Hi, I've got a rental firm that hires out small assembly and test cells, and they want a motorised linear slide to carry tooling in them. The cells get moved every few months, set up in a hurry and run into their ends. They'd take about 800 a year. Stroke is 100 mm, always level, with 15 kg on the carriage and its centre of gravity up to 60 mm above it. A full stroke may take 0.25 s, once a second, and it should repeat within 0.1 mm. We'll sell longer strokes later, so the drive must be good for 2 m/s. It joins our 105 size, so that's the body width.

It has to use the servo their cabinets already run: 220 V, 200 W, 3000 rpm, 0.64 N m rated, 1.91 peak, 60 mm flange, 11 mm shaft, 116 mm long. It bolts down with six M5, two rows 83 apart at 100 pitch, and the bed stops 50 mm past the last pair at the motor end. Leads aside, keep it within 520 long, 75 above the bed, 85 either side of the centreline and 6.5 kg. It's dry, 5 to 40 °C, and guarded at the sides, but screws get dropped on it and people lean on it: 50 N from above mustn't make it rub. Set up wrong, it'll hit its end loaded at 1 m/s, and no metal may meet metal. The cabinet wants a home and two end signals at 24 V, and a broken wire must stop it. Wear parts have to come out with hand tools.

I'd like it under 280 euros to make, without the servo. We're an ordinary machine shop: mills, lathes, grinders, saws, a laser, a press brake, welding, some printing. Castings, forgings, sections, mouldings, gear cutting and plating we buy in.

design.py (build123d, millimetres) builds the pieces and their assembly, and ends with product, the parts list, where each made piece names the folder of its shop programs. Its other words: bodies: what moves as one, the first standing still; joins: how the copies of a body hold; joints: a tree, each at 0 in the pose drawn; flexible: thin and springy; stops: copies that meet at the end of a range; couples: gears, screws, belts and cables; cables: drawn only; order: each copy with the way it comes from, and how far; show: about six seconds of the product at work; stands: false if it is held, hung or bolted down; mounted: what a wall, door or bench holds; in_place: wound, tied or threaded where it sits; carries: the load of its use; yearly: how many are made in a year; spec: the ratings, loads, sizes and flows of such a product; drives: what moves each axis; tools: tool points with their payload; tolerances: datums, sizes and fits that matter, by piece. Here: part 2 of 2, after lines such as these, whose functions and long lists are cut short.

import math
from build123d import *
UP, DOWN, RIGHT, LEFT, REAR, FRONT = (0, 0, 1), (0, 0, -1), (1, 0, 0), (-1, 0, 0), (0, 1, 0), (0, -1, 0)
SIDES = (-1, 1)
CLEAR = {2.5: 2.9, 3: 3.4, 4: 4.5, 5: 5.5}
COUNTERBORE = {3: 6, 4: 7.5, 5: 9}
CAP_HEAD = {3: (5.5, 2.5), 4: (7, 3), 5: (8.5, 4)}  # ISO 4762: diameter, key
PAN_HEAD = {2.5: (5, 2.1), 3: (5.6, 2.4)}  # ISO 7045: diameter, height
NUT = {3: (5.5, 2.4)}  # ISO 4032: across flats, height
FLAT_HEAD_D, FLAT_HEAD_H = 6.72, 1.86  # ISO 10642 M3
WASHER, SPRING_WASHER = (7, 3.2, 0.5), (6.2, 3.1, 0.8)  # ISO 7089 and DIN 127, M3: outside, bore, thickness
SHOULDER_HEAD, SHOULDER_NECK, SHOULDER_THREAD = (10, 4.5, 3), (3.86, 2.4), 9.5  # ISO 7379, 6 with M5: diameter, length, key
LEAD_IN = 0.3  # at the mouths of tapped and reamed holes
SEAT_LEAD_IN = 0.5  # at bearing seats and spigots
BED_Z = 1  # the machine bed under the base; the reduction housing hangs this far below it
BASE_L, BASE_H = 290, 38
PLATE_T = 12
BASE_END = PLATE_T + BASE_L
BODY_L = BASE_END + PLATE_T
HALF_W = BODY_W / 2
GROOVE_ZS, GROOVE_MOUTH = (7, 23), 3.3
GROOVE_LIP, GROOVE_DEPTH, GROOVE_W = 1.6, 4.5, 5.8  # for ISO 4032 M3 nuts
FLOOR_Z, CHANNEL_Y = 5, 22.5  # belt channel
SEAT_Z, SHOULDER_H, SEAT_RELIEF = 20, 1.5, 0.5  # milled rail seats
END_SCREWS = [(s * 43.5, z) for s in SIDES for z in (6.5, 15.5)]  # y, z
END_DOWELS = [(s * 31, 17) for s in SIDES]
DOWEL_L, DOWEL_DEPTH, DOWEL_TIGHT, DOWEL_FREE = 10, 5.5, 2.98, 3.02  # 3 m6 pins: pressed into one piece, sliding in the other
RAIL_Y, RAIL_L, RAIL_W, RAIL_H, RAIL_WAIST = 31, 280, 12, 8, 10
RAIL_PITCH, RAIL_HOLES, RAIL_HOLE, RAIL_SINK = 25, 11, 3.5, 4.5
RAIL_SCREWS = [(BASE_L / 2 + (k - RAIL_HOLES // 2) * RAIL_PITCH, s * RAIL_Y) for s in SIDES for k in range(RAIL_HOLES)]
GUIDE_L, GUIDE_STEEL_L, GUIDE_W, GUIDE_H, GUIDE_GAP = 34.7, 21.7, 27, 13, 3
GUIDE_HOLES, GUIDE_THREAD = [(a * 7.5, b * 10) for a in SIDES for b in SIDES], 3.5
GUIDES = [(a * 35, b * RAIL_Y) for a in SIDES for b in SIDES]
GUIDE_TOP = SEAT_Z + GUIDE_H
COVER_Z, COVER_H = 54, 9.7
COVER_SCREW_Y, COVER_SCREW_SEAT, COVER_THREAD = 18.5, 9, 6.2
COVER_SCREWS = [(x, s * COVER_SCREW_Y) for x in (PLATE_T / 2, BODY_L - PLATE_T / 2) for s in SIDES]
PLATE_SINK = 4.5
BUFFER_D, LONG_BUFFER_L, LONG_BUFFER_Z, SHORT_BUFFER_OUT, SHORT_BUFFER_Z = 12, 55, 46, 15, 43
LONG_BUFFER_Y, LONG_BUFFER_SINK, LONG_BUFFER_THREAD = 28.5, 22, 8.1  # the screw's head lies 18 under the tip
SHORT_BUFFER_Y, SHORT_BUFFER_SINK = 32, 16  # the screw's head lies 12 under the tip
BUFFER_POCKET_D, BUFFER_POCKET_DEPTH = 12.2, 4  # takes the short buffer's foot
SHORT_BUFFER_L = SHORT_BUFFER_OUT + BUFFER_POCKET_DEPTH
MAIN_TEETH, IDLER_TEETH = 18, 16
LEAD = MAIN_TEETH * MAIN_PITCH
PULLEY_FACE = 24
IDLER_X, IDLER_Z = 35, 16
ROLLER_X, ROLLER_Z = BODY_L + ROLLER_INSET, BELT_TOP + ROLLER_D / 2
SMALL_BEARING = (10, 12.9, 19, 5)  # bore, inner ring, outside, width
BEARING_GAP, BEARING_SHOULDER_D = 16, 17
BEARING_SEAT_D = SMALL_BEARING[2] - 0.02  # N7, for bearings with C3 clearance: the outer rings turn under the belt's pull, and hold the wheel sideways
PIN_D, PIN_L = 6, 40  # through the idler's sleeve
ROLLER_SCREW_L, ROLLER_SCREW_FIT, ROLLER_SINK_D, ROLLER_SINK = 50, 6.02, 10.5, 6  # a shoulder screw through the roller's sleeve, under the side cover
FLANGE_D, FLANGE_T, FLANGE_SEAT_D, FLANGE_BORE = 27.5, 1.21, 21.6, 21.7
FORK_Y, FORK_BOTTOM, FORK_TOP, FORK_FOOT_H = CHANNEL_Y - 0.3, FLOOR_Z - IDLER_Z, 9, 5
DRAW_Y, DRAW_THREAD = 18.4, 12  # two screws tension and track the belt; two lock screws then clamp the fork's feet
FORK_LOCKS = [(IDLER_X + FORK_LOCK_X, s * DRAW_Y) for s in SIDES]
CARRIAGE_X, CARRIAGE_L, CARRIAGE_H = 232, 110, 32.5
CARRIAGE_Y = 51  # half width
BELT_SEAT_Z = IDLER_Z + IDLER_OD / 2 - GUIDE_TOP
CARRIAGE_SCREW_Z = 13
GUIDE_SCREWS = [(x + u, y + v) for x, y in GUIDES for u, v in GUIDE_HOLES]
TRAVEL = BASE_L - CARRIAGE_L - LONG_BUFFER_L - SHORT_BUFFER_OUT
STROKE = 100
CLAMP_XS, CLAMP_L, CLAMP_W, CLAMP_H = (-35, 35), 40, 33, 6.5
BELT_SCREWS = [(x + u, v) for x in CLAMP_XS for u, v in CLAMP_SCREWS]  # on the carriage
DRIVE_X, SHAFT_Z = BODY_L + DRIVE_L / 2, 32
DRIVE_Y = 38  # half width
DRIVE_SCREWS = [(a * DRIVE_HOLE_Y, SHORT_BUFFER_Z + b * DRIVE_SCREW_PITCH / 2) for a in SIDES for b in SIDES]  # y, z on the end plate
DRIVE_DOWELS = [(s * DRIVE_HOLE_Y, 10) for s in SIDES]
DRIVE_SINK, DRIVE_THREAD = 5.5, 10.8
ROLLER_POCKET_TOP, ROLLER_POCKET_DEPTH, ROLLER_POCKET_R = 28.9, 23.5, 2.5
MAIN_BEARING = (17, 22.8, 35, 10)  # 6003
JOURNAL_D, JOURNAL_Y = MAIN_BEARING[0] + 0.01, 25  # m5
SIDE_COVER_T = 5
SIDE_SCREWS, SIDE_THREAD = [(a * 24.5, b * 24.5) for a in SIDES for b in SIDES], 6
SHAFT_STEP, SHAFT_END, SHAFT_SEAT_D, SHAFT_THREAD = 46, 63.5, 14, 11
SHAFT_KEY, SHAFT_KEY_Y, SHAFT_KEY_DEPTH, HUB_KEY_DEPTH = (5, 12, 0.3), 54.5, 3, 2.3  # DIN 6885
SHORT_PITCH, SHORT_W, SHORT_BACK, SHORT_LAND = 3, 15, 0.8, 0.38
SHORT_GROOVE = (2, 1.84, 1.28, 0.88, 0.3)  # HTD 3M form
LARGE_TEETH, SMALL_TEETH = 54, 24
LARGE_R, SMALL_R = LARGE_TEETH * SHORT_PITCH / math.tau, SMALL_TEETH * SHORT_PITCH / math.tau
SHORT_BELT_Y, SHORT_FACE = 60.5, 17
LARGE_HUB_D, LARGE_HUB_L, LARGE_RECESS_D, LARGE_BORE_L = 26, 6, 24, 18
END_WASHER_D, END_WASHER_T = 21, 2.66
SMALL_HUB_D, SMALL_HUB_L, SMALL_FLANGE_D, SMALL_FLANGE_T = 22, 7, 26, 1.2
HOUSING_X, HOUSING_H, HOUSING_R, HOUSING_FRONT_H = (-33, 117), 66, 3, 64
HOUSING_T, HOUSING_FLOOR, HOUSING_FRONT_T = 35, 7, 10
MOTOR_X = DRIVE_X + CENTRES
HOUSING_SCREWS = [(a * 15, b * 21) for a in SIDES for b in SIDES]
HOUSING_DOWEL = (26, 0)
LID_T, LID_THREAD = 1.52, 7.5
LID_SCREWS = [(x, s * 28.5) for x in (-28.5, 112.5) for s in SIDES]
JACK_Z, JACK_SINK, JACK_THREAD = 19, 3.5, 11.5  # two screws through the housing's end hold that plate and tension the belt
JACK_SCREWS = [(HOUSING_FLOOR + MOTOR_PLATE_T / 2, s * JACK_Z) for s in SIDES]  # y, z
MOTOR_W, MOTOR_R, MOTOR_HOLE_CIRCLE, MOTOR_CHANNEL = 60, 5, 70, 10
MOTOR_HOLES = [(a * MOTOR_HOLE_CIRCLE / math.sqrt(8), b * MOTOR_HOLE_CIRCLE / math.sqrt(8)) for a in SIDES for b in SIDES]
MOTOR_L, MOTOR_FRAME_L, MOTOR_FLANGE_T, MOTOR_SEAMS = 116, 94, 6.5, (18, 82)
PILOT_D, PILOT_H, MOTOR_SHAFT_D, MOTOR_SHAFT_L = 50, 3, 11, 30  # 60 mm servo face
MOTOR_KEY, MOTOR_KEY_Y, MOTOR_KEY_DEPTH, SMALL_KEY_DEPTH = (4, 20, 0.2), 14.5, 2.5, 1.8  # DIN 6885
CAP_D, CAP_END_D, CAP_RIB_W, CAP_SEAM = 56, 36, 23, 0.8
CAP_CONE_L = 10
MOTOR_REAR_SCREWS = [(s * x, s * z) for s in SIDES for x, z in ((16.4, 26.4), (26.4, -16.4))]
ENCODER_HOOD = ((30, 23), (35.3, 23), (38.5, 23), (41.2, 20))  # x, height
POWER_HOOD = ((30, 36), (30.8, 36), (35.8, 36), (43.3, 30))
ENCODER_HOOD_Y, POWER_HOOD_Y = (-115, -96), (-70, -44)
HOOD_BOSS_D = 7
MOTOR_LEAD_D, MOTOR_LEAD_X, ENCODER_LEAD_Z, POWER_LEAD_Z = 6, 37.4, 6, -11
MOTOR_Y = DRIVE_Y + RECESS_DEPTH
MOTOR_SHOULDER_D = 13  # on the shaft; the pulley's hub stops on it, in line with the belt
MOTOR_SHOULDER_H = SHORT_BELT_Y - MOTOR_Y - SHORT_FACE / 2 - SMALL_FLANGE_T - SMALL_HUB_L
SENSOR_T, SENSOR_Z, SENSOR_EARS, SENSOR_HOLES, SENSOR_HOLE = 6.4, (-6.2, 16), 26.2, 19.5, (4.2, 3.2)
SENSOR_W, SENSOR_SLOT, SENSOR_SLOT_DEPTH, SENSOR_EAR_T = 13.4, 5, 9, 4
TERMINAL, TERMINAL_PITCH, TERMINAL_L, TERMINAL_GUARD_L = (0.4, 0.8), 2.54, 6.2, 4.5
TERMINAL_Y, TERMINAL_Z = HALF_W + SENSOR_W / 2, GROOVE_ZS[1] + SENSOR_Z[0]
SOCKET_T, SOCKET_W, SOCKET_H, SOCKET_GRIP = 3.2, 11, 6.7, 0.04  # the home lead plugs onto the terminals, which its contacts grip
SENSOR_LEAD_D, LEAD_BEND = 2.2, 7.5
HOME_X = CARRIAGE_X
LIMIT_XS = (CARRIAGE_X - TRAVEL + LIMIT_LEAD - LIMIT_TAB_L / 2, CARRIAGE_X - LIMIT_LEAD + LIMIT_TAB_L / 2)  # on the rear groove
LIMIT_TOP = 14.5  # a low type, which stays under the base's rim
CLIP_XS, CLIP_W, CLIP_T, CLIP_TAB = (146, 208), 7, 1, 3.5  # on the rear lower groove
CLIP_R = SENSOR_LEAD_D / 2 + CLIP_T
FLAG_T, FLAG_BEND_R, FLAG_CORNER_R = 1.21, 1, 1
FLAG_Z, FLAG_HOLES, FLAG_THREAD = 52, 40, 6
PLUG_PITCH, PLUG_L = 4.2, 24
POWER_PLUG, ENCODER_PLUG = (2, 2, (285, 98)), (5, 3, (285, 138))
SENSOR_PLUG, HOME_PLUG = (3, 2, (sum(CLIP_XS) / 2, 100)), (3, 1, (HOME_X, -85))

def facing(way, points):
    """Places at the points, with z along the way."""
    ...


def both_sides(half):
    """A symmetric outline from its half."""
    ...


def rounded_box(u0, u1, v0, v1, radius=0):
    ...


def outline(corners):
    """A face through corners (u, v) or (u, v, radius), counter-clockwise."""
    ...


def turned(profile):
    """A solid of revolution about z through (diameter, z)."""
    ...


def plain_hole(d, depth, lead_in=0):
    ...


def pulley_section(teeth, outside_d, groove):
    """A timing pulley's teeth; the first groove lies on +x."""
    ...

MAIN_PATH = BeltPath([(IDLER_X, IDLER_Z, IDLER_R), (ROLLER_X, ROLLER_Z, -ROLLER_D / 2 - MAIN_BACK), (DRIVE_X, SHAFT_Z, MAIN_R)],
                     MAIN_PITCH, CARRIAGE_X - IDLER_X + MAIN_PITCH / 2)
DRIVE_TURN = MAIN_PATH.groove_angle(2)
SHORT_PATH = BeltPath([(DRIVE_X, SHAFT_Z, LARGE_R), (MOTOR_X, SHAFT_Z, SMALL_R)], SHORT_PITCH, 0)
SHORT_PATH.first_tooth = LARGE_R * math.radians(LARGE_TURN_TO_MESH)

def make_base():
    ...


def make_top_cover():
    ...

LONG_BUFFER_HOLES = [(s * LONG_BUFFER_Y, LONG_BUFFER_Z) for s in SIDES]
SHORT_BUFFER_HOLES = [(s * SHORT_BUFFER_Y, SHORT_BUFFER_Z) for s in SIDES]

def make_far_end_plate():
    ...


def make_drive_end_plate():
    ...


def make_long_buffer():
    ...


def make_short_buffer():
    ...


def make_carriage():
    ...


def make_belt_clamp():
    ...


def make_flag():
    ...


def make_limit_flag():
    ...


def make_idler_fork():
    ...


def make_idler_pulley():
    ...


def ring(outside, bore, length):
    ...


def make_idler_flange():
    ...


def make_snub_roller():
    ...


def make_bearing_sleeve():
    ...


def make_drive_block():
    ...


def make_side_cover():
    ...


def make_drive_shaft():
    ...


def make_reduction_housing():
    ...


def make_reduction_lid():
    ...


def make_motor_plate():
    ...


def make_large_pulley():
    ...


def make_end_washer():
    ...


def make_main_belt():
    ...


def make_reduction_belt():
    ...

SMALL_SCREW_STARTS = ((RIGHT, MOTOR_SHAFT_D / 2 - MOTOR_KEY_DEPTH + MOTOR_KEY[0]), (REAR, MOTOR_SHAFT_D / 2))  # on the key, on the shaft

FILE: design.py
def make_motor_pulley():
    outside, teeth_z = 2 * (SMALL_R - SHORT_LAND), SMALL_HUB_L + SMALL_FLANGE_T
    end = teeth_z + SHORT_FACE + SMALL_FLANGE_T
    with BuildPart() as pulley:
        Cylinder(SMALL_HUB_D / 2, SMALL_HUB_L, align=(Align.CENTER, Align.CENTER, Align.MIN))
        with Locations((0, 0, SMALL_HUB_L), (0, 0, end - SMALL_FLANGE_T)):
            Cylinder(SMALL_FLANGE_D / 2, SMALL_FLANGE_T, align=(Align.CENTER, Align.CENTER, Align.MIN))
        extrude(Plane.XY.offset(teeth_z) * pulley_section(SMALL_TEETH, outside, SHORT_GROOVE), SHORT_FACE)
        with Locations(*facing(DOWN, [(0, 0, 0)])):
            plain_hole(MOTOR_SHAFT_D, end, LEAD_IN)
        Box(MOTOR_SHAFT_D / 2 + SMALL_KEY_DEPTH, MOTOR_KEY[0], end, align=(Align.MIN, Align.CENTER, Align.MIN), mode=Mode.SUBTRACT)
        for way, _ in SMALL_SCREW_STARTS:
            with Locations(*facing(way, [Vector(way) * SMALL_HUB_D / 2 + (0, 0, SMALL_HUB_L / 2)])):
                plain_hole(4, SMALL_HUB_D / 2)
    return pulley.part


def rail_section(play):
    w, waist = RAIL_W / 2 + play, RAIL_WAIST / 2 + play
    return outline(both_sides([(w, -play), (w, 3.6), (waist, 4.6), (waist, 5.4), (w, 6.4), (w, RAIL_H - 0.4 + play), (w - 0.4, RAIL_H + play)]))


def make_rail():
    with BuildPart() as rail:
        extrude(Plane.YZ * rail_section(0), RAIL_L / 2, both=True)
        with Locations((0, 0, RAIL_H)), GridLocations(RAIL_PITCH, 1, RAIL_HOLES, 1):
            CounterBoreHole(RAIL_HOLE / 2, COUNTERBORE[3] / 2, RAIL_SINK)
    return rail.part


def make_guide_block():
    on_floor = (Align.CENTER, Align.CENTER, Align.MIN)
    with BuildPart() as block:
        with Locations((0, 0, GUIDE_GAP)):
            Box(GUIDE_STEEL_L, GUIDE_W, GUIDE_H - GUIDE_GAP, align=on_floor)
            chamfer(block.edges().filter_by(Axis.X).group_by(Axis.Z)[-1], 0.3)
            Box(GUIDE_L, GUIDE_W - 0.8, GUIDE_H - GUIDE_GAP - 0.5, align=on_floor)  # end caps and seals
        extrude(Plane.YZ * rail_section(0.05), GUIDE_L, both=True, mode=Mode.SUBTRACT)
        with Locations(*[(x, y, GUIDE_H) for x, y in GUIDE_HOLES]):
            plain_hole(3, GUIDE_THREAD + 1)
    return block.part


def make_inner_ring(bore, race, outside, width):
    return turned([(bore + 0.6, 0), (race, 0), (race, width), (bore + 0.6, width), (bore, width - 0.3), (bore, 0.3)])


def make_outer_ring(bore, race, outside, width):  # with its balls and two seals, which lie under the rings' faces
    lip, land = race + 0.2, outside - (outside - race) * 0.4
    half = [(lip, 0.3), (land, 0.3), (land, 0), (outside - 0.6, 0), (outside, 0.3)]
    return turned(half + [(d, width - z) for d, z in reversed(half)])


def make_servo_frame():
    with BuildPart() as frame:
        with BuildSketch(Plane.XZ):
            RectangleRounded(MOTOR_W, MOTOR_W, MOTOR_R)
            with Locations(*MOTOR_HOLES):
                Circle(CLEAR[4] / 2, mode=Mode.SUBTRACT)
        extrude(amount=MOTOR_FLANGE_T)
        side, channel = MOTOR_W / 2, MOTOR_W / 2 - MOTOR_CHANNEL
        corner = [(side, channel, 1.5), (channel, channel, 3), (channel, side, 1.5)]
        body = outline(both_sides([(u, -v, r) for u, v, r in reversed(corner)] + corner))
        extrude(Plane.XZ.offset(MOTOR_FLANGE_T) * body, MOTOR_FRAME_L - MOTOR_FLANGE_T, dir=FRONT)
        with BuildSketch(*[Plane.XZ.offset(y) for y in MOTOR_SEAMS]):  # joints of the end shields and the stator
            Rectangle(MOTOR_W, MOTOR_W)
            Rectangle(MOTOR_W - 0.6, MOTOR_W - 0.6, mode=Mode.SUBTRACT)
        extrude(amount=0.5, mode=Mode.SUBTRACT)
        with Locations(*facing(REAR, [(0, 0, 0)])):
            add(turned([(0, 0), (PILOT_D, 0), (PILOT_D, PILOT_H - SEAT_LEAD_IN), (PILOT_D - 2 * SEAT_LEAD_IN, PILOT_H), (0, PILOT_H)]))
        with Locations(*facing(REAR, [(0, PILOT_H, 0)])):
            plain_hole(MOTOR_SHOULDER_D + 0.1, PILOT_H + MOTOR_SEAMS[1] + 0.1)
        with Locations(*facing(FRONT, [(x, -MOTOR_FRAME_L, z) for x, z in MOTOR_REAR_SCREWS])):
            plain_hole(3, 10)
    return frame.part


def make_servo_shaft():
    with BuildPart() as shaft:
        add(turned([(0, -MOTOR_SEAMS[1]), (MOTOR_SHOULDER_D, -MOTOR_SEAMS[1]), (MOTOR_SHOULDER_D, MOTOR_SHOULDER_H), (MOTOR_SHAFT_D, MOTOR_SHOULDER_H),
                    (MOTOR_SHAFT_D, MOTOR_SHAFT_L - SEAT_LEAD_IN), (MOTOR_SHAFT_D - 2 * SEAT_LEAD_IN, MOTOR_SHAFT_L), (0, MOTOR_SHAFT_L)]))
        with BuildSketch(Plane.YZ.offset(MOTOR_SHAFT_D / 2)):
            with Locations((0, MOTOR_KEY_Y)):
                SlotOverall(MOTOR_KEY[1], MOTOR_KEY[0], rotation=90)
        extrude(amount=-MOTOR_KEY_DEPTH, mode=Mode.SUBTRACT)
    return shaft.part


def hood(rows, y_range, slopes):
    """A lead's hood on the motor's side, through rows (x, height); its rear end falls back by the slopes."""
    with BuildPart() as part:
        for (x, height), back in zip(rows, slopes):
            with BuildSketch(Plane.YZ.offset(x)):
                add(outline(rounded_box(y_range[0] + back, y_range[1], -height / 2, height / 2)))
        loft(ruled=True)
    return part.part


def make_encoder_cap():
    with BuildPart() as cap:
        with Locations(*facing(FRONT, [(0, 0, 0)])):
            add(turned([(0, MOTOR_FRAME_L), (CAP_D, MOTOR_FRAME_L), (CAP_D, MOTOR_L - CAP_CONE_L), (CAP_END_D, MOTOR_L), (0, MOTOR_L)]))
        for side in SIDES:  # a seam over the cone's top and bottom
            start, end = Vector(0, -MOTOR_L, side * CAP_END_D / 2), Vector(0, CAP_CONE_L - MOTOR_L, side * CAP_D / 2)
            with BuildSketch(Plane(start, x_dir=RIGHT, z_dir=end - start)):
                RegularPolygon(CAP_SEAM / 2, 4)
            extrude(amount=(end - start).length, mode=Mode.SUBTRACT)
        with Locations((0, -MOTOR_L, 0)):
            Box(MOTOR_W / 2, MOTOR_L - MOTOR_FRAME_L, CAP_RIB_W, align=(Align.MIN, Align.MIN, Align.CENTER))
        add(hood(ENCODER_HOOD, ENCODER_HOOD_Y, (0, 0, 2, 3)))
        with BuildSketch(Plane.YZ.offset(ENCODER_HOOD[-1][0])):
            with Locations((sum(ENCODER_HOOD_Y) / 2 + 1.5, 0)):
                Circle(HOOD_BOSS_D / 2)
        extrude(amount=POWER_HOOD[-1][0] - ENCODER_HOOD[-1][0])
    return cap.part


def make_power_hood():
    return hood(POWER_HOOD, POWER_HOOD_Y, (0, 1, 1, 4))


def slot_sensor(top):
    with BuildPart() as sensor:
        with BuildSketch(Plane.YZ):
            add(outline(rounded_box(-SENSOR_W, 0, SENSOR_Z[0], top)))
            with Locations((-SENSOR_W / 2, top)):
                Rectangle(SENSOR_SLOT, 2 * SENSOR_SLOT_DEPTH, mode=Mode.SUBTRACT)
        extrude(amount=SENSOR_T / 2, both=True)
        with BuildSketch(Plane.XZ):
            RectangleRounded(SENSOR_EARS, SENSOR_T, 0.4)
            with GridLocations(SENSOR_HOLES, 1, 2, 1):
                SlotOverall(*SENSOR_HOLE, mode=Mode.SUBTRACT)
        extrude(amount=SENSOR_EAR_T)
    return sensor.part


def make_limit_sensor():
    return slot_sensor(LIMIT_TOP)


def terminals(grip=0.0):
    """+24 V, mode, output and 0 V, under the home sensor."""
    with BuildSketch(Plane.XY.offset(SENSOR_Z[0])) as pins:
        with Locations((0, -SENSOR_W / 2)), GridLocations(1, TERMINAL_PITCH, 1, 4):
            Rectangle(TERMINAL[0] - grip, TERMINAL[1])
    return pins.sketch


def make_home_sensor():
    with BuildPart() as sensor:
        add(slot_sensor(SENSOR_Z[1]))
        extrude(terminals(), -TERMINAL_L)
        with BuildSketch(Plane.XY.offset(SENSOR_Z[0])):
            with Locations((-2.3, -SENSOR_W / 2)):
                Rectangle(1, 9)
        extrude(amount=-TERMINAL_GUARD_L)
    return sensor.part


def make_home_socket():
    with BuildPart() as socket:
        with BuildSketch(Plane.XY.offset(SENSOR_Z[0])):
            with Locations((0, -SENSOR_W / 2)):
                RectangleRounded(SOCKET_T, SOCKET_W, 0.4)
        extrude(amount=-SOCKET_H)
        extrude(terminals(SOCKET_GRIP), -TERMINAL_L, mode=Mode.SUBTRACT)
    return socket.part


def make_cable_clip():
    with BuildPart() as clip:
        with BuildSketch(Plane.YZ):
            add(outline(rounded_box(-2 * CLIP_T, 0, -CLIP_TAB, CLIP_TAB + CLIP_R)))
            with Locations((-CLIP_R, CLIP_TAB + CLIP_R)):
                Circle(CLIP_R)
                Circle(CLIP_R - CLIP_T, mode=Mode.SUBTRACT)
        extrude(amount=CLIP_W / 2, both=True)
        with Locations(*facing(REAR, [(0, 0, 0)])):
            plain_hole(CLEAR[3], 2 * CLIP_T)
    return clip.part


def plug_size(columns, rows):
    return columns * PLUG_PITCH + 1.6, rows * PLUG_PITCH + 1.6


def make_plug(columns, rows):  # the lead enters at x = 0; the mouth looks along -x
    width, height = plug_size(columns, rows)
    with BuildPart() as plug:
        with BuildSketch(Plane.YZ):
            RectangleRounded(width, height, 1)
        extrude(amount=-PLUG_L)
        with BuildSketch(Plane.YZ.offset(-PLUG_L)):
            with GridLocations(PLUG_PITCH, PLUG_PITCH, columns, rows):
                Circle(1.5)
        extrude(amount=10, mode=Mode.SUBTRACT)
        with Locations((4 - PLUG_L, 0, height / 2)):  # key and latch
            Box(8, 3, 3)
    return plug.part


# ---------------------------------------------------------------- standard parts

def shank(d, length):
    return [(d, -length + 0.12 * d), (0.77 * d, -length), (0, -length)]


def hex_socket(key, top, depth):
    with BuildSketch(Plane.XY.offset(top)) as socket:
        RegularPolygon(key / 2, 6, major_radius=False)
    extrude(socket.sketch, -depth, mode=Mode.SUBTRACT)


def make_cap_screw(d, length):
    head, key = CAP_HEAD[d]
    with BuildPart() as screw:
        add(turned([(0, d), (0.91 * head, d), (head, 0.9 * d), (head, 0), (d, 0), *shank(d, length)]))
        hex_socket(key, d, 0.55 * d)
    return screw.part


def make_shoulder_screw(length):  # about the shoulder's end
    (head, height, key), (neck, neck_l) = SHOULDER_HEAD, SHOULDER_NECK
    with BuildPart() as screw:
        add(turned([(0, length + height), (0.91 * head, length + height), (head, length + 0.9 * height), (head, length), (PIN_D, length), (PIN_D, LEAD_IN),
                    (PIN_D - 2 * LEAD_IN, 0), (neck, 0), (neck, -neck_l), (5, -neck_l), *shank(5, SHOULDER_THREAD)]))
        hex_socket(key, length + height, 0.55 * height)
    return screw.part


def make_flat_screw(length):
    with BuildPart() as screw:
        add(turned([(0, 0), (FLAT_HEAD_D, 0), (3, -FLAT_HEAD_H), *shank(3, length)]))
        hex_socket(2, 0, 1.3)
    return screw.part


def make_set_screw(d, length):
    with BuildPart() as screw:
        add(turned([(0, 0), (d, 0), *shank(d, length)]))
        hex_socket(d / 2, 0, 0.39 * length)
    return screw.part


def make_pan_screw(d, length):
    head, height = PAN_HEAD[d]
    with BuildPart() as screw:
        add(turned([(0, height), (head, height), (head, 0), (d, 0), *shank(d, length)]))
        fillet(screw.edges().group_by(Axis.Z)[-1], 0.55 * height)
        recess = [(-0.29 * head, height), (-0.1 * head, 0.35 * height), (0.1 * head, 0.35 * height), (0.29 * head, height)]
        for plane in (Plane.XZ, Plane.YZ):
            extrude(plane * outline(recess), 0.13 * d, both=True, mode=Mode.SUBTRACT)
    return screw.part


def make_nut(d):
    flats, height = NUT[d]
    with BuildPart() as nut:
        with BuildSketch():
            RegularPolygon(flats / 2, 6, major_radius=False)
        extrude(amount=height)
        edge = 0.14 * height
        add(turned([(d, 0), (flats - 0.1, 0), (1.2 * flats, edge), (1.2 * flats, height - edge), (flats - 0.1, height), (d, height)]), mode=Mode.INTERSECT)
    return nut.part


def make_dowel(d, length):
    with BuildPart() as pin:
        Cylinder(d / 2, length, align=(Align.CENTER, Align.CENTER, Align.MIN))
        chamfer(pin.edges().filter_by(GeomType.CIRCLE), d / 10)
    return pin.part


def make_key(width, length, edge):
    with BuildPart() as key:
        with BuildSketch():
            SlotOverall(length, width)
        extrude(amount=width)
        chamfer(key.faces().filter_by(Axis.Z).edges(), edge)
    return key.part


# ---------------------------------------------------------------- places

ACROSS = Rot(-90, 0, 0)  # a round piece's z along +y
HALF_IN = Pos(0, 0, -DOWEL_L / 2)
AT_BASE = Pos(PLATE_T, 0, 0)
AT_CARRIAGE = Pos(CARRIAGE_X, 0, GUIDE_TOP)
AT_MOTOR = Pos(MOTOR_X, MOTOR_Y, SHAFT_Z)
ON_DRIVE = Pos(DRIVE_X, 0, SHAFT_Z) * ACROSS * Rot(0, 0, DRIVE_TURN)
ON_MOTOR = AT_MOTOR * ACROSS * Rot(0, 0, SHORT_PATH.groove_angle(1))
ON_IDLER = Pos(IDLER_X, 0, IDLER_Z) * ACROSS * Rot(0, 0, MAIN_PATH.groove_angle(0))
ON_ROLLER = Pos(ROLLER_X, 0, ROLLER_Z) * ACROSS
ON_SMALL_PULLEY = ON_MOTOR * Pos(0, 0, MOTOR_SHOULDER_H)
MAIN_BEARINGS = [ON_DRIVE * Pos(0, 0, y) for y in (-JOURNAL_Y - MAIN_BEARING[3], JOURNAL_Y)]
SMALL_BEARINGS = [wheel * Pos(0, 0, y) for wheel in (ON_IDLER, ON_ROLLER) for y in (-BEARING_GAP / 2 - SMALL_BEARING[3], BEARING_GAP / 2)]
SENSORS = [Pos(HOME_X, -HALF_W, GROOVE_ZS[1])] + [Pos(x, HALF_W, GROOVE_ZS[1]) * Rot(0, 0, 180) for x in LIMIT_XS]
CLIP_PLACES = [Pos(x, HALF_W, GROOVE_ZS[0]) * Rot(0, 0, 180) for x in CLIP_XS]
FLAGS = [Pos(CARRIAGE_X, 0, FLAG_Z) * Rot(0, 0, turn) * Pos(0, -CARRIAGE_Y, 0) for turn in (0, 180)]
OUTWARD = Rot(90, 0, 0)  # a screw's head toward -y
LONG_BUFFERS = facing(RIGHT, [(PLATE_T, y, z) for y, z in LONG_BUFFER_HOLES])
SHORT_BUFFERS = facing(LEFT, [(BASE_END + BUFFER_POCKET_DEPTH, y, z) for y, z in SHORT_BUFFER_HOLES])
LOCKS = [Pos(x, y, FLOOR_Z + FORK_FOOT_H) for x, y in FORK_LOCKS]
REAR_SCREWS = [AT_MOTOR * Pos(x, -MOTOR_FRAME_L, z) * OUTWARD for x, z in MOTOR_REAR_SCREWS]
LID_Y = DRIVE_Y + HOUSING_T


def plug_entry(columns, rows, place):
    return [*place, plug_size(columns, rows)[1] / 2]


if __name__ == "__main__":
    rail, guide_block, clamp, clip, limit_sensor = make_rail(), make_guide_block(), make_belt_clamp(), make_cable_clip(), make_limit_sensor()
    long_buffer, short_buffer, flange = make_long_buffer(), make_short_buffer(), make_idler_flange()
    sleeve, dowel, washer, spring_washer = make_bearing_sleeve(), make_dowel(3, DOWEL_L), ring(*WASHER), ring(*SPRING_WASHER)
    main_inner, main_outer = make_inner_ring(*MAIN_BEARING), make_outer_ring(*MAIN_BEARING)
    small_inner, small_outer = make_inner_ring(*SMALL_BEARING), make_outer_ring(*SMALL_BEARING)
    cap = {size: make_cap_screw(*size) for size in ((3, 10), (3, 12), (3, 16), (3, 20), (4, 10), (4, 16), (4, 20), (4, 40), (5, 12), (5, 16))}
    pan = {size: make_pan_screw(*size) for size in ((2.5, 10), (3, 6), (3, 8))}
    flat_screw, m3_nut, pulley_set_screw = make_flat_screw(8), make_nut(3), make_set_screw(4, 4)
    assembly = Compound(children=[
        AT_BASE * make_base(),  # Base-1
        *[AT_BASE * Pos(BASE_L / 2, s * RAIL_Y, SEAT_Z) * rail for s in SIDES],  # Rail
        *[AT_BASE * Pos(x, y, SEAT_Z + RAIL_H - RAIL_SINK) * cap[3, 10] for x, y in RAIL_SCREWS],  # Rail screw
        *[place * HALF_IN * dowel for place in facing(RIGHT, [(x, y, z) for x in (PLATE_T, BASE_END) for y, z in END_DOWELS])],  # Base dowel
        Location() * make_far_end_plate(),  # Far end plate-1
        Pos(BASE_END, 0, 0) * make_drive_end_plate(),  # Drive end plate-1
        *[place * cap[4, 16] for place in facing(LEFT, [(PLATE_SINK, y, z) for y, z in END_SCREWS])],  # End screw
        *[place * cap[4, 16] for place in facing(RIGHT, [(BODY_L - PLATE_SINK, y, z) for y, z in END_SCREWS])],  # End screw
        *[place * long_buffer for place in LONG_BUFFERS],  # Long buffer
        *[place * Pos(0, 0, LONG_BUFFER_L - LONG_BUFFER_SINK) * cap[4, 40] for place in LONG_BUFFERS],  # Long buffer screw
        *[place * short_buffer for place in SHORT_BUFFERS],  # Short buffer
        *[place * Pos(0, 0, SHORT_BUFFER_L - SHORT_BUFFER_SINK) * cap[4, 10] for place in SHORT_BUFFERS],  # Short buffer screw
        Pos(0, 0, COVER_Z) * make_top_cover(),  # Top cover-1
        *[Pos(x, y, COVER_Z + COVER_SCREW_SEAT) * flat_screw for x, y in COVER_SCREWS],  # Cover screw

        *[Pos(CARRIAGE_X + x, y, SEAT_Z) * guide_block for x, y in GUIDES],  # Guide block
        AT_CARRIAGE * make_carriage(),  # Carriage-1
        *[AT_CARRIAGE * Pos(x, y, CARRIAGE_SCREW_Z) * cap[3, 16] for x, y in GUIDE_SCREWS],  # Carriage screw
        *[AT_CARRIAGE * Pos(x, 0, BELT_SEAT_Z) * clamp for x in CLAMP_XS],  # Belt clamp
        *[AT_CARRIAGE * Pos(x, y, BELT_SEAT_Z + CLAMP_H) * cap[3, 12] for x, y in BELT_SCREWS],  # Clamp screw
        FLAGS[0] * make_flag(),  # Flag-1
        FLAGS[1] * make_limit_flag(),  # Limit flag-1
        *[place * Pos(s * FLAG_HOLES / 2, -FLAG_T, 0) * OUTWARD * pan[3, 6] for place in FLAGS for s in SIDES],  # Flag screw
        Location() * make_main_belt(),  # Main belt-1

        Pos(IDLER_X, 0, IDLER_Z) * make_idler_fork(),  # Idler fork-1
        ON_IDLER * make_idler_pulley(),  # Idler pulley-1
        *[ON_IDLER * Pos(0, 0, y) * flange for y in (-PULLEY_FACE / 2 - FLANGE_T, PULLEY_FACE / 2)],  # Idler flange
        ON_ROLLER * make_snub_roller(),  # Snub roller-1
        *[place * small_inner for place in SMALL_BEARINGS],  # 6800 inner ring
        *[place * small_outer for place in SMALL_BEARINGS],  # 6800 outer ring
        *[wheel * sleeve for wheel in (ON_IDLER, ON_ROLLER)],  # Bearing sleeve
        ON_ROLLER * Pos(0, 0, ROLLER_SINK + ROLLER_SCREW_L - DRIVE_Y) * Rot(180, 0, 0) * make_shoulder_screw(ROLLER_SCREW_L),  # Roller screw-1
        ON_IDLER * Pos(0, 0, -PIN_L / 2) * make_dowel(PIN_D, PIN_L),  # Wheel pin-1
        Pos(IDLER_X, DRAW_Y, IDLER_Z + FORK_TOP) * make_set_screw(4, 6),  # Pin set screw-1

        *[place * cap[4, 20] for place in facing(LEFT, [(PLATE_SINK, s * DRAW_Y, IDLER_Z) for s in SIDES])],  # Draw screw
        *[place * washer for place in LOCKS],  # Fork washer
        *[place * Pos(0, 0, WASHER[2]) * cap[3, 10] for place in LOCKS],  # Fork lock screw

        Pos(DRIVE_X, 0, SHAFT_Z) * make_drive_block(),  # Drive block-1
        *[place * HALF_IN * dowel for place in facing(RIGHT, [(BODY_L, y, z) for y, z in DRIVE_DOWELS])],  # Block dowel
        *[place * cap[5, 16] for place in facing(LEFT, [(BASE_END + DRIVE_SINK, y, z) for y, z in DRIVE_SCREWS])],  # Block screw
        ON_DRIVE * make_drive_shaft(),  # Drive shaft-1
        *[place * main_inner for place in MAIN_BEARINGS],  # 6003 inner ring
        *[place * main_outer for place in MAIN_BEARINGS],  # 6003 outer ring
        Pos(DRIVE_X, -DRIVE_Y, SHAFT_Z) * make_side_cover(),  # Side cover-1
        *[Pos(DRIVE_X + x, -DRIVE_Y - SIDE_COVER_T, SHAFT_Z + z) * OUTWARD * pan[2.5, 10] for x, z in SIDE_SCREWS],  # Side cover screw

        Pos(DRIVE_X, DRIVE_Y, SHAFT_Z) * make_reduction_housing(),  # Reduction housing-1
        Pos(DRIVE_X + HOUSING_DOWEL[0], DRIVE_Y, SHAFT_Z + HOUSING_DOWEL[1]) * ACROSS * HALF_IN * dowel,  # Housing dowel-1
        *[Pos(DRIVE_X + x, DRIVE_Y + HOUSING_FLOOR, SHAFT_Z + z) * ACROSS * cap[5, 16] for x, z in HOUSING_SCREWS],  # Housing screw
        ON_DRIVE * Pos(SHAFT_SEAT_D / 2 - SHAFT_KEY_DEPTH, 0, SHAFT_KEY_Y) * Rot(0, 90, 0) * make_key(*SHAFT_KEY),  # Shaft key-1
        ON_DRIVE * Pos(0, 0, SHAFT_STEP) * make_large_pulley(),  # Large pulley-1
        ON_DRIVE * Pos(0, 0, SHAFT_STEP + LARGE_BORE_L) * make_end_washer(),  # End washer-1
        ON_DRIVE * Pos(0, 0, SHAFT_STEP + LARGE_BORE_L + END_WASHER_T) * cap[5, 12],  # Pulley screw-1
        Pos(0, SHORT_BELT_Y, 0) * make_reduction_belt(),  # Reduction belt-1
        Pos(MOTOR_X, DRIVE_Y + HOUSING_FLOOR, SHAFT_Z) * ACROSS * make_motor_plate(),  # Motor plate-1
        *[place * cap[3, 20] for place in facing(RIGHT, [(DRIVE_X + HOUSING_X[1] - JACK_SINK, DRIVE_Y + y, SHAFT_Z + z) for y, z in JACK_SCREWS])],  # Jack screw
        Pos(DRIVE_X, LID_Y, SHAFT_Z) * ACROSS * make_reduction_lid(),  # Reduction lid-1
        *[Pos(DRIVE_X + x, LID_Y + LID_T, SHAFT_Z + z) * ACROSS * pan[3, 8] for x, z in LID_SCREWS],  # Lid screw

        AT_MOTOR * make_servo_frame(),  # Servo frame-1
        AT_MOTOR * make_encoder_cap(),  # Encoder cap-1
        AT_MOTOR * make_power_hood(),  # Power hood-1
        *[place * spring_washer for place in REAR_SCREWS],  # Servo rear washer
        *[place * Pos(0, 0, SPRING_WASHER[2]) * pan[3, 8] for place in REAR_SCREWS],  # Servo rear screw
        ON_MOTOR * make_servo_shaft(),  # Servo shaft-1
        ON_MOTOR * Pos(MOTOR_SHAFT_D / 2 - MOTOR_KEY_DEPTH, 0, MOTOR_KEY_Y) * Rot(0, 90, 0) * make_key(*MOTOR_KEY),  # Motor key-1
        ON_SMALL_PULLEY * make_motor_pulley(),  # Motor pulley-1
        *[ON_SMALL_PULLEY * facing(way, [Vector(way) * (r + 4) + (0, 0, SMALL_HUB_L / 2)])[0] * pulley_set_screw for way, r in SMALL_SCREW_STARTS],  # Pulley set screw
        *[AT_MOTOR * Pos(x, -MOTOR_FLANGE_T, z) * OUTWARD * cap[4, 16] for x, z in MOTOR_HOLES],  # Motor screw

        SENSORS[0] * make_home_sensor(),  # Home sensor-1
        SENSORS[0] * make_home_socket(),  # Home socket-1
        *[place * limit_sensor for place in SENSORS[1:]],  # Limit sensor
        *[place * Pos(s * SENSOR_HOLES / 2, -SENSOR_EAR_T, 0) * OUTWARD * pan[3, 8] for place in SENSORS for s in SIDES],  # Sensor screw
        *[place * Pos(s * SENSOR_HOLES / 2, GROOVE_LIP, 0) * ACROSS * m3_nut for place in SENSORS for s in SIDES],  # Groove nut
        *[place * Pos(0, GROOVE_LIP, 0) * ACROSS * m3_nut for place in CLIP_PLACES],  # Groove nut
        *[place * clip for place in CLIP_PLACES],  # Small cable clip
        *[place * Pos(0, -2 * CLIP_T, 0) * OUTWARD * pan[3, 6] for place in CLIP_PLACES],  # Clip screw
        Pos(*plug_entry(*POWER_PLUG)) * make_plug(*POWER_PLUG[:2]),  # Power plug-1
        Pos(*plug_entry(*ENCODER_PLUG)) * make_plug(*ENCODER_PLUG[:2]),  # Encoder plug-1
        Pos(*plug_entry(*SENSOR_PLUG)) * Rot(0, 0, -90) * make_plug(*SENSOR_PLUG[:2]),  # Sensor plug-1
        Pos(*plug_entry(*HOME_PLUG)) * Rot(0, 0, 90) * make_plug(*HOME_PLUG[:2]),  # Home plug-1
    ])
    assembly.move(Pos(0, 0, BED_Z))


# ---------------------------------------------------------------- product

def copies(name, first, last=None):
    """The names of the first so many copies, or of those from first to last."""
    return [f"{name}-{k}" for k in (range(first, last + 1) if last else range(1, first + 1))]


def made(folder, material, finish, **more):
    return {"folder": folder, "material": material, "finish": finish, **more}


def put(names, way, travel):
    return {"put": names, "from": way, "travel": travel}


def on_bed(x, y, z):
    return [x, y, z + BED_Z]


def hinge(name, x, z):
    return {"name": name, "type": "hinge", "on": "frame", "moves": name, "at": on_bed(x, 0, z), "axis": REAR}


def lead(d, finish, *through):
    return {"d": d, "finish": finish, "through": [["frame", on_bed(*point), way] for point, way in through]}


def motor_lead(finish, hood_y, clear_y, offset, plug):
    """Out of its hood, outside the power hood and the housing's end from clear_y on, and down to its plug behind the base"""
    x, outside, z, bend = MOTOR_X + MOTOR_LEAD_X, DRIVE_X + HOUSING_X[1] + MOTOR_LEAD_D / 2 + 0.5, SHAFT_Z + offset, 22
    return lead(MOTOR_LEAD_D, finish, ((x, MOTOR_Y + hood_y, z), REAR), ((outside, clear_y, z), REAR), ((outside, plug[1] - bend, z), REAR),
                ((outside - bend, plug[1], z), LEFT), ((plug[0] + bend, *plug[1:]), LEFT), (plug, LEFT))


def home_lead(plug):
    """From its socket to its own plug before the base; it follows the sensor along the groove"""
    z = TERMINAL_Z - SOCKET_H
    return lead(SENSOR_LEAD_D, "light grey rubber", ((HOME_X, -TERMINAL_Y, z), DOWN), ((HOME_X, plug[2] - z - TERMINAL_Y, plug[2]), FRONT), (plug, FRONT))


def limit_lead(x, side, clip_x, plug):
    """Along the rear side, through its clip, and on to the plug"""
    inward, end = (-side, 0, 0), (plug[0] + side * PLUG_PITCH, *plug[1:])
    clip = [((clip_x + s * inward[0] * CLIP_W / 2, HALF_W + CLIP_R, GROOVE_ZS[0] + CLIP_TAB + CLIP_R), inward) for s in SIDES]
    return lead(SENSOR_LEAD_D, "light grey rubber", ((x, TERMINAL_Y, TERMINAL_Z), DOWN), ((x - side * LEAD_BEND, TERMINAL_Y, TERMINAL_Z - LEAD_BEND), inward),
                *clip, ((end[0], end[1] - 22, end[2]), REAR), (end, REAR))


EXTRUDED, PLATE, ANODISED = "aluminium 6063-T6", "aluminium 6061-T6", "anodised aluminium"
SERVO = "AC servo motor 220 V 200 W, 60 flange, 3000 rpm, 0.64 N m, 1.2 A, with 2500-line encoder, IP65"
GUIDEWAY = "profile rail and carriage miniature 12, standard, 280 long, 2.84 kN"

product = {
    "name": "Semi-enclosed belt linear module 105, stroke 100, 200 W servo",
    "yearly": 800,
    "pieces": {
        "Base": made("base", EXTRUDED, ANODISED),
        "Top cover": made("top_cover", EXTRUDED, ANODISED),
        "Carriage": made("carriage", EXTRUDED, ANODISED),
        "Far end plate": made("far_end_plate", PLATE, ANODISED),
        "Drive end plate": made("drive_end_plate", PLATE, ANODISED),
        "Long buffer": made("long_buffer", "TPU", "#f1efe4 plastic"),
        "Short buffer": made("short_buffer", "TPU", "#f1efe4 plastic"),
        "Belt clamp": made("belt_clamp", PLATE, "aluminium"),
        "Flag": made("flag", "mild steel S235", "#f1e8d1 zinc steel"),
        "Limit flag": made("limit_flag", "mild steel S235", "#f1e8d1 zinc steel"),
        "Idler fork": made("idler_fork", PLATE, "aluminium"),
        "Idler pulley": made("idler_pulley", PLATE, "aluminium", set=True),
        "Idler flange": made("idler_flange", "steel DC01", "zinc steel"),
        "Snub roller": made("snub_roller", PLATE, ANODISED),
        "Bearing sleeve": made("bearing_sleeve", "free-cutting steel 11SMnPb30", "blackened steel"),
        "Drive block": made("drive_block", PLATE, ANODISED),
        "Side cover": made("side_cover", PLATE, ANODISED),
        "Drive shaft": made("drive_shaft", "steel C45", "nickel"),
        "Reduction housing": made("reduction_housing", PLATE, ANODISED),
        "Reduction lid": made("reduction_lid", "aluminium 5052-H32", ANODISED),
        "Motor plate": made("motor_plate", "mild steel S235", "zinc steel"),
        "Large pulley": made("large_pulley", PLATE, ANODISED),
        "End washer": made("end_washer", "mild steel S235", "zinc steel"),

        "Servo frame": {"bought": SERVO, "material": "aluminium", "finish": "aluminium", "grams": 1025,  # with stator and bearings
                        "threads": [{"male": False, "d": 3, "pitch": 0.5, "from": [x, -MOTOR_FRAME_L, z], "to": [x, 10 - MOTOR_FRAME_L, z]} for x, z in MOTOR_REAR_SCREWS]},
        "Servo shaft": {"bought": SERVO, "material": "steel", "finish": "bright steel", "grams": 35},
        "Encoder cap": {"bought": SERVO, "material": "PBT-GF30", "finish": "#e9e9e9 plastic", "grams": 80},
        "Power hood": {"bought": SERVO, "material": "PBT-GF30", "finish": "#d8d8d8 plastic", "grams": 16},
        "Servo rear screw": {"bought": "ISO7045 M3x8", "finish": "blackened steel"},
        "Servo rear washer": {"bought": "DIN127 M3", "finish": "blackened steel"},
        "Motor pulley": {"bought": "timing pulley HTD 3M, 24 teeth, 15 mm belt, bore 11, keyway", "material": "steel C45", "finish": "blackened steel", "grams": 56,
                         "threads": [{"male": False, "d": 4, "pitch": 0.7, "from": Vector(way) * r + (0, 0, SMALL_HUB_L / 2),
                                      "to": Vector(way) * SMALL_HUB_D / 2 + (0, 0, SMALL_HUB_L / 2)} for way, r in SMALL_SCREW_STARTS]},
        "Main belt": {"bought": "timing belt T5, 22 wide, polyurethane with steel cords, open, 720 long", "material": "rubber", "finish": "#ecebe2 rubber", "grams": 36, "flexible": True},
        "Reduction belt": {"bought": "timing belt round-tooth 3 mm, 15 wide, endless, 267 long, 89 teeth", "material": "rubber", "finish": "black rubber", "grams": 9, "flexible": True},
        "Rail": {"bought": GUIDEWAY, "material": "bearing steel", "finish": "ground steel", "grams": 182},
        "Guide block": {"bought": GUIDEWAY, "material": "bearing steel", "finish": "ground steel", "grams": 34,
                        "threads": [{"male": False, "d": 3, "pitch": 0.5, "from": [x, y, GUIDE_H], "to": [x, y, GUIDE_H - GUIDE_THREAD]} for x, y in GUIDE_HOLES]},
        "6003 inner ring": {"bought": "BEARING 6003"},
        "6003 outer ring": {"bought": "BEARING 6003"},
        "6800 inner ring": {"bought": "BEARING 6800"},  # 2RS, C3
        "6800 outer ring": {"bought": "BEARING 6800"},
        "Home sensor": {"bought": "slot photo sensor, T-shaped, 4 terminals, 5 mm slot, 24 V 12 mA, NPN 100 mA", "material": "PBT-GF30", "finish": "#f0f0f0 plastic", "grams": 3},
        "Home socket": {"bought": "plug-on socket for slot photo sensor, 4 pins, 24 V 1 A", "material": "PA6", "finish": "white plastic", "grams": 0.5},
        "Limit sensor": {"bought": "slot photo sensor, T-shaped, low, with lead, 5 mm slot, 24 V 12 mA, NPN 100 mA", "material": "PBT-GF30", "finish": "#f0f0f0 plastic", "grams": 3},
        "Small cable clip": {"bought": "nylon P-clip for 2.2 mm cable, M3", "material": "PA6", "finish": "white plastic", "grams": 0.2},
        "Power plug": {"bought": "keyed cable plug, 4 pins, 300 V 6 A", "material": "PA6", "finish": "white plastic", "grams": 4},
        "Encoder plug": {"bought": "keyed cable plug, 15 pins, 5 V signals", "material": "PA6", "finish": "white plastic", "grams": 12},
        "Sensor plug": {"bought": "keyed cable plug, 6 pins, 24 V 1 A", "material": "PA6", "finish": "white plastic", "grams": 6},
        "Home plug": {"bought": "keyed cable plug, 3 pins, 24 V 1 A", "material": "PA6", "finish": "white plastic", "grams": 3},
        "Shaft key": {"bought": "parallel key DIN6885 A 5 x 5 x 12, steel C45", "material": "steel C45", "finish": "bright steel", "grams": 2.1},
        "Motor key": {"bought": "parallel key DIN6885 A 4 x 4 x 20, steel C45", "material": "steel C45", "finish": "bright steel", "grams": 2.4},
        "Roller screw": {"bought": "shoulder screw 6 x 50, M5, ISO 7379, 12.9", "material": "alloy steel 12.9", "finish": "blackened steel", "grams": 14.8,
                         "threads": [{"male": True, "d": 5, "pitch": 0.8, "from": [0, 0, -SHOULDER_NECK[1]], "to": [0, 0, -SHOULDER_THREAD]}]},
        "Wheel pin": {"bought": "ISO2338 6x40"},
        **{name: {"bought": "ISO2338 3x10"} for name in ("Base dowel", "Block dowel", "Housing dowel")},
        "Rail screw": {"bought": "ISO4762 M3x10"},
        "Fork lock screw": {"bought": "ISO4762 M3x10"},
        "Clamp screw": {"bought": "ISO4762 M3x12"},
        "Carriage screw": {"bought": "ISO4762 M3x16"},
        "Jack screw": {"bought": "ISO4762 M3x20"},
        "Short buffer screw": {"bought": "ISO4762 M4x10"},
        "End screw": {"bought": "ISO4762 M4x16"},
        "Motor screw": {"bought": "ISO4762 M4x16", "finish": "stainless steel"},
        "Draw screw": {"bought": "ISO4762 M4x20"},
        "Long buffer screw": {"bought": "ISO4762 M4x40"},
        "Pulley screw": {"bought": "ISO4762 M5x12"},
        "Block screw": {"bought": "ISO4762 M5x16"},
        "Housing screw": {"bought": "ISO4762 M5x16"},
        "Cover screw": {"bought": "ISO10642 M3x8"},
        "Side cover screw": {"bought": "ISO7045 M2.5x10", "finish": "blackened steel"},
        "Flag screw": {"bought": "ISO7045 M3x6", "finish": "zinc steel"},
        "Clip screw": {"bought": "ISO7045 M3x6", "finish": "zinc steel"},
        "Lid screw": {"bought": "ISO7045 M3x8"},
        "Sensor screw": {"bought": "ISO7045 M3x8", "finish": "zinc steel"},
        "Pulley set screw": {"bought": "ISO4026 M4x4"},
        "Pin set screw": {"bought": "ISO4026 M4x6"},
        "Groove nut": {"bought": "ISO4032 M3"},
        "Fork washer": {"bought": "ISO7089 M3"},
    },
    "bodies": {
        "frame": [],
        "carriage": ["Carriage-1", *copies("Guide block", 4), *copies("Carriage screw", 16), *copies("Belt clamp", 2), *copies("Clamp screw", 8),
                     "Flag-1", "Limit flag-1", *copies("Flag screw", 4)],
        "drive shaft": ["Drive shaft-1", *copies("6003 inner ring", 2), "Shaft key-1", "Large pulley-1", "End washer-1", "Pulley screw-1"],
        "motor rotor": ["Servo shaft-1", "Motor key-1", "Motor pulley-1", *copies("Pulley set screw", 2)],
        "idler": ["Idler pulley-1", *copies("Idler flange", 2), *copies("6800 outer ring", 2)],
        "snub roller": ["Snub roller-1", *copies("6800 outer ring", 3, 4)],
    },
    "joins": [
        *[[dowel_name, "Base-1", "press"] for dowel_name in copies("Base dowel", 4)],
        *[[dowel_name, "Drive block-1", "press"] for dowel_name in [*copies("Block dowel", 2), "Housing dowel-1"]],
        *[[ring_name, "Drive shaft-1", "press"] for ring_name in copies("6003 inner ring", 2)],
        *[[ring_name, "Idler pulley-1", "press"] for ring_name in copies("6800 outer ring", 2)],
        *[[ring_name, "Snub roller-1", "press"] for ring_name in copies("6800 outer ring", 3, 4)],
        ["Home socket-1", "Home sensor-1", "press"],
        *[["Idler pulley-1", flange_name, "stake"] for flange_name in copies("Idler flange", 2)],
    ],
    "joints": [
        {"name": "travel", "type": "slide", "on": "frame", "moves": "carriage", "at": on_bed(CARRIAGE_X, 0, GUIDE_TOP), "axis": RIGHT, "range": [-TRAVEL, 0]},
        hinge("drive shaft", DRIVE_X, SHAFT_Z),
        hinge("motor rotor", MOTOR_X, SHAFT_Z),
        hinge("idler", IDLER_X, IDLER_Z),
        hinge("snub roller", ROLLER_X, ROLLER_Z),
    ],
    "stops": [{"joint": "travel", "at": 0, "between": ["Carriage-1", "Short buffer-1"]},
              {"joint": "travel", "at": -TRAVEL, "between": ["Carriage-1", "Long buffer-1"]}],
    "couples": [  # in the first the carriage's toothed keel holds the belt's straight run
        {"follows": "drive shaft", "drive": "travel", "ratio": 360 / LEAD, "between": ["Drive shaft-1", "Carriage-1"], "belt": "Main belt-1"},
        {"follows": "idler", "drive": "drive shaft", "ratio": MAIN_TEETH / IDLER_TEETH, "between": ["Idler pulley-1", "Drive shaft-1"], "belt": "Main belt-1"},
        {"follows": "motor rotor", "drive": "drive shaft", "ratio": LARGE_TEETH / SMALL_TEETH, "between": ["Motor pulley-1", "Large pulley-1"], "belt": "Reduction belt-1"},
        {"follows": "snub roller", "drive": "drive shaft", "between": ["Snub roller-1", "Drive shaft-1"], "belt": "Main belt-1", "crossed": True},  # runs on the belt's back
    ],
    # 0.64 and 1.91 N m at 40 mm a motor turn, less 5% in the two belts; 3000 rpm
    "drives": [{"joint": "travel", "by": ["Servo frame-1", "Servo shaft-1"], "rated": 95, "peak": 285, "speed": 2000}],
    "tools": [{"on": "Carriage-1", "at": on_bed(CARRIAGE_X, 0, GUIDE_TOP + CARRIAGE_H), "payload_kg": 15}],  # on a plate across both lands
    "carries": [{"on": ["Carriage-1"], "newtons": 150}],
    # Supply, all from the cabinet; its stop button opens the safety relay ahead of the servo drive. The motor has no brake: for level use.
    #   220 V three-phase from the servo drive, behind its 6 A breaker, 1.2 A rated, 3.6 A peak: U, V, W and the motor frame's earth,
    #   4 x 0.5 mm2, power plug to the power hood
    #   5 V 0.2 A from the drive's encoder port: supply and screened pairs, encoder plug to the encoder cap
    #   24 V 36 mA from the control supply, fused at 0.5 A: +24 V, 0 V and output, 3 x 0.1 mm2 to each sensor; the front sensor goes by
    #   its socket and the home plug to the drive's home input, the rear two by the sensor plug to its limit inputs; each conducts while its beam is clear
    "cables": [
        motor_lead("grey rubber", POWER_HOOD_Y[1], DRIVE_Y - 2, POWER_LEAD_Z, plug_entry(*POWER_PLUG)),
        motor_lead("black rubber", ENCODER_HOOD_Y[1], MOTOR_Y + POWER_HOOD_Y[0], ENCODER_LEAD_Z, plug_entry(*ENCODER_PLUG)),
        home_lead(plug_entry(*HOME_PLUG)),
        *[limit_lead(x, side, clip_x, plug_entry(*SENSOR_PLUG)) for side, x, clip_x in zip(SIDES, LIMIT_XS, CLIP_XS)],
    ],
    # Every screw is set with medium threadlocker.
    "order": [
        {"put": ["Base-1"]},
        put(copies("Groove nut", 8), RIGHT, BASE_L),
        put(copies("Base dowel", 2), LEFT, 10),
        put(copies("Base dowel", 3, 4), RIGHT, 10),
        put(copies("Rail", 2), UP, 25),
        put(copies("Rail screw", len(RAIL_SCREWS)), UP, 30),
        put(copies("Guide block", 2), RIGHT, 130),
        put(copies("Guide block", 3, 4), RIGHT, 60),

        {"group": "idler wheel", "steps": [
            {"put": ["Idler pulley-1"]},
            put(["Idler flange-1"], FRONT, 10), put(["Idler flange-2"], REAR, 10),
            put(["6800 inner ring-1", "6800 outer ring-1"], FRONT, 10),
            put(["Bearing sleeve-1"], REAR, 35),
            put(["6800 inner ring-2", "6800 outer ring-2"], REAR, 10)]},
        {"group": "idler unit", "steps": [
            {"put": ["Idler fork-1"]},
            put(["@idler wheel"], UP, 35),
            put(["Wheel pin-1"], REAR, 50),
            put(["Pin set screw-1"], UP, 10)]},
        put(["@idler unit"], UP, 40),
        {"group": "far end", "steps": [
            {"put": ["Far end plate-1"]},
            put(copies("Long buffer", 2), RIGHT, 10),
            put(copies("Long buffer screw", 2), RIGHT, 65)]},
        put(["@far end"], LEFT, 70),
        put(copies("End screw", 4), LEFT, 25),
        put(copies("Draw screw", 2), LEFT, 35),

        {"group": "drive head", "steps": [
            {"put": ["Drive block-1"]},
            put(copies("Block dowel", 2), LEFT, 10),
            put(["Housing dowel-1"], REAR, 10),
            put(["Drive end plate-1"], LEFT, 15),
            put(copies("Block screw", 4), LEFT, 25),
            put(copies("Short buffer", 2), LEFT, 10),
            put(copies("Short buffer screw", 2), LEFT, 30)]},
        put(["@drive head"], RIGHT, 25),
        put(copies("End screw", 5, 8), RIGHT, 95),
        put(["Reduction housing-1"], REAR, 35),
        put(copies("Housing screw", 4), REAR, 50),
        {"group": "shaft unit", "steps": [
            {"put": ["Drive shaft-1"]},
            put(["6003 inner ring-1", "6003 outer ring-1"], FRONT, 20),
            put(["6003 inner ring-2", "6003 outer ring-2"], REAR, 45),
            put(["Shaft key-1"], list(Vector(1, 0, 0).rotate(Axis.Y, DRIVE_TURN)), 10)]},
        put(["@shaft unit"], FRONT, 120),

        put(["Carriage-1"], UP, 45),
        put(copies("Carriage screw", 16), UP, 40),
        # The roller is still out: one end is pushed in over the pulley through the open notch, the bore turns it back into the channel,
        # and it is fed round the idler. Once the roller is in, both ends are laid into the keel's teeth from above and clamped.
        {"put": ["Main belt-1"], "in_place": "threaded"},
        {"group": "roller unit", "steps": [
            {"put": ["Snub roller-1"]},
            put(["6800 inner ring-3", "6800 outer ring-3"], FRONT, 10),
            put(["Bearing sleeve-2"], REAR, 35),
            put(["6800 inner ring-4", "6800 outer ring-4"], REAR, 10)]},
        {"put": ["@roller unit"], "path": [[-ROLLER_POCKET_DEPTH, 0, 0], [0, 0, 40]]},
        put(["Roller screw-1"], FRONT, 80),
        put(["Side cover-1"], FRONT, 10),
        put(copies("Side cover screw", 4), FRONT, 15),
        put(copies("Belt clamp", 2), UP, 40),
        put(copies("Clamp screw", 8), UP, 45),
        put(copies("Fork washer", 2), UP, 50),
        put(copies("Fork lock screw", 2), UP, 60),  # once the draw screws have given the belt its 300 N a run: the lower run then rings at 120 Hz

        put(["Motor plate-1"], REAR, 35),
        put(copies("Jack screw", 2), RIGHT, 30),
        {"group": "motor unit", "steps": [
            {"put": ["Servo frame-1", "Servo shaft-1", "Encoder cap-1", "Power hood-1"]},
            put(copies("Servo rear washer", 4), FRONT, 25),
            put(copies("Servo rear screw", 4), FRONT, 35),  # the motor comes with these fitted
            put(["Motor key-1"], list(Vector(1, 0, 0).rotate(Axis.Y, SHORT_PATH.groove_angle(1))), 10),
            put(["Motor pulley-1"], REAR, 30),
            put(["Pulley set screw-1"], list(Vector(1, 0, 0).rotate(Axis.Y, SHORT_PATH.groove_angle(1))), 10),
            put(["Pulley set screw-2"], list(Vector(1, 0, 0).rotate(Axis.Y, SHORT_PATH.groove_angle(1) + 90)), 10)]},
        put(["@motor unit"], FRONT, 40),
        put(copies("Motor screw", 4), FRONT, 130),
        put(["Large pulley-1"], REAR, 35),
        put(["End washer-1"], REAR, 15),
        put(["Pulley screw-1"], REAR, 25),
        {"put": ["Reduction belt-1"], "in_place": "wound"},  # slipped on with the motor slid inward, drawn tight by the jack screws, locked by the motor's
        put(["Reduction lid-1"], REAR, 10),
        put(copies("Lid screw", 4), REAR, 15),

        put(["Top cover-1"], UP, 20),
        put(copies("Cover screw", 4), UP, 15),
        put(["Home sensor-1"], FRONT, 10),
        put(copies("Sensor screw", 2), FRONT, 15),
        put(["Home socket-1"], DOWN, 8),
        put(copies("Limit sensor", 2), REAR, 10),
        put(copies("Sensor screw", 3, 6), REAR, 15),
        put(copies("Small cable clip", 2), REAR, 10),
        put(copies("Clip screw", 2), REAR, 15),
        put(["Flag-1", "Limit flag-1"], UP, 40),
        put(copies("Flag screw", 2), FRONT, 15),
        put(copies("Flag screw", 3, 4), REAR, 15),
        put(["Power plug-1", "Encoder plug-1", "Sensor plug-1", "Home plug-1"], UP, 30),
    ],
    "show": [
        {"move": {"travel": -5}, "seconds": 0.4},
        {"move": {"travel": -5 - STROKE}, "seconds": 1.4},
        {"move": {"travel": -5}, "seconds": 1.4},
        {"move": {"travel": -5 - STROKE / 2}, "seconds": 0.8},
        {"move": {"travel": -5 - STROKE}, "seconds": 0.8},
        {"move": {"travel": 0}, "seconds": 1.4},
    ],
    "tolerances": {wheel: {"features": [{"at": [BEARING_SEAT_D / 2, 0, s * (BEARING_GAP + SMALL_BEARING[3]) / 2], "size": "JS7"} for s in SIDES]}
                   for wheel in ("Idler pulley", "Snub roller")},  # the seats are drawn at the middle of their band
    "stands": False,  # bolted to a machine's bed, whose guards shield the sides but can't reach over the open strips beside the cover
    "mounted": ["Base-1"],
    "spec": {"size": [466, None, 66.5], "volts": 220, "watts": 200,
             "grams": 5500},
}
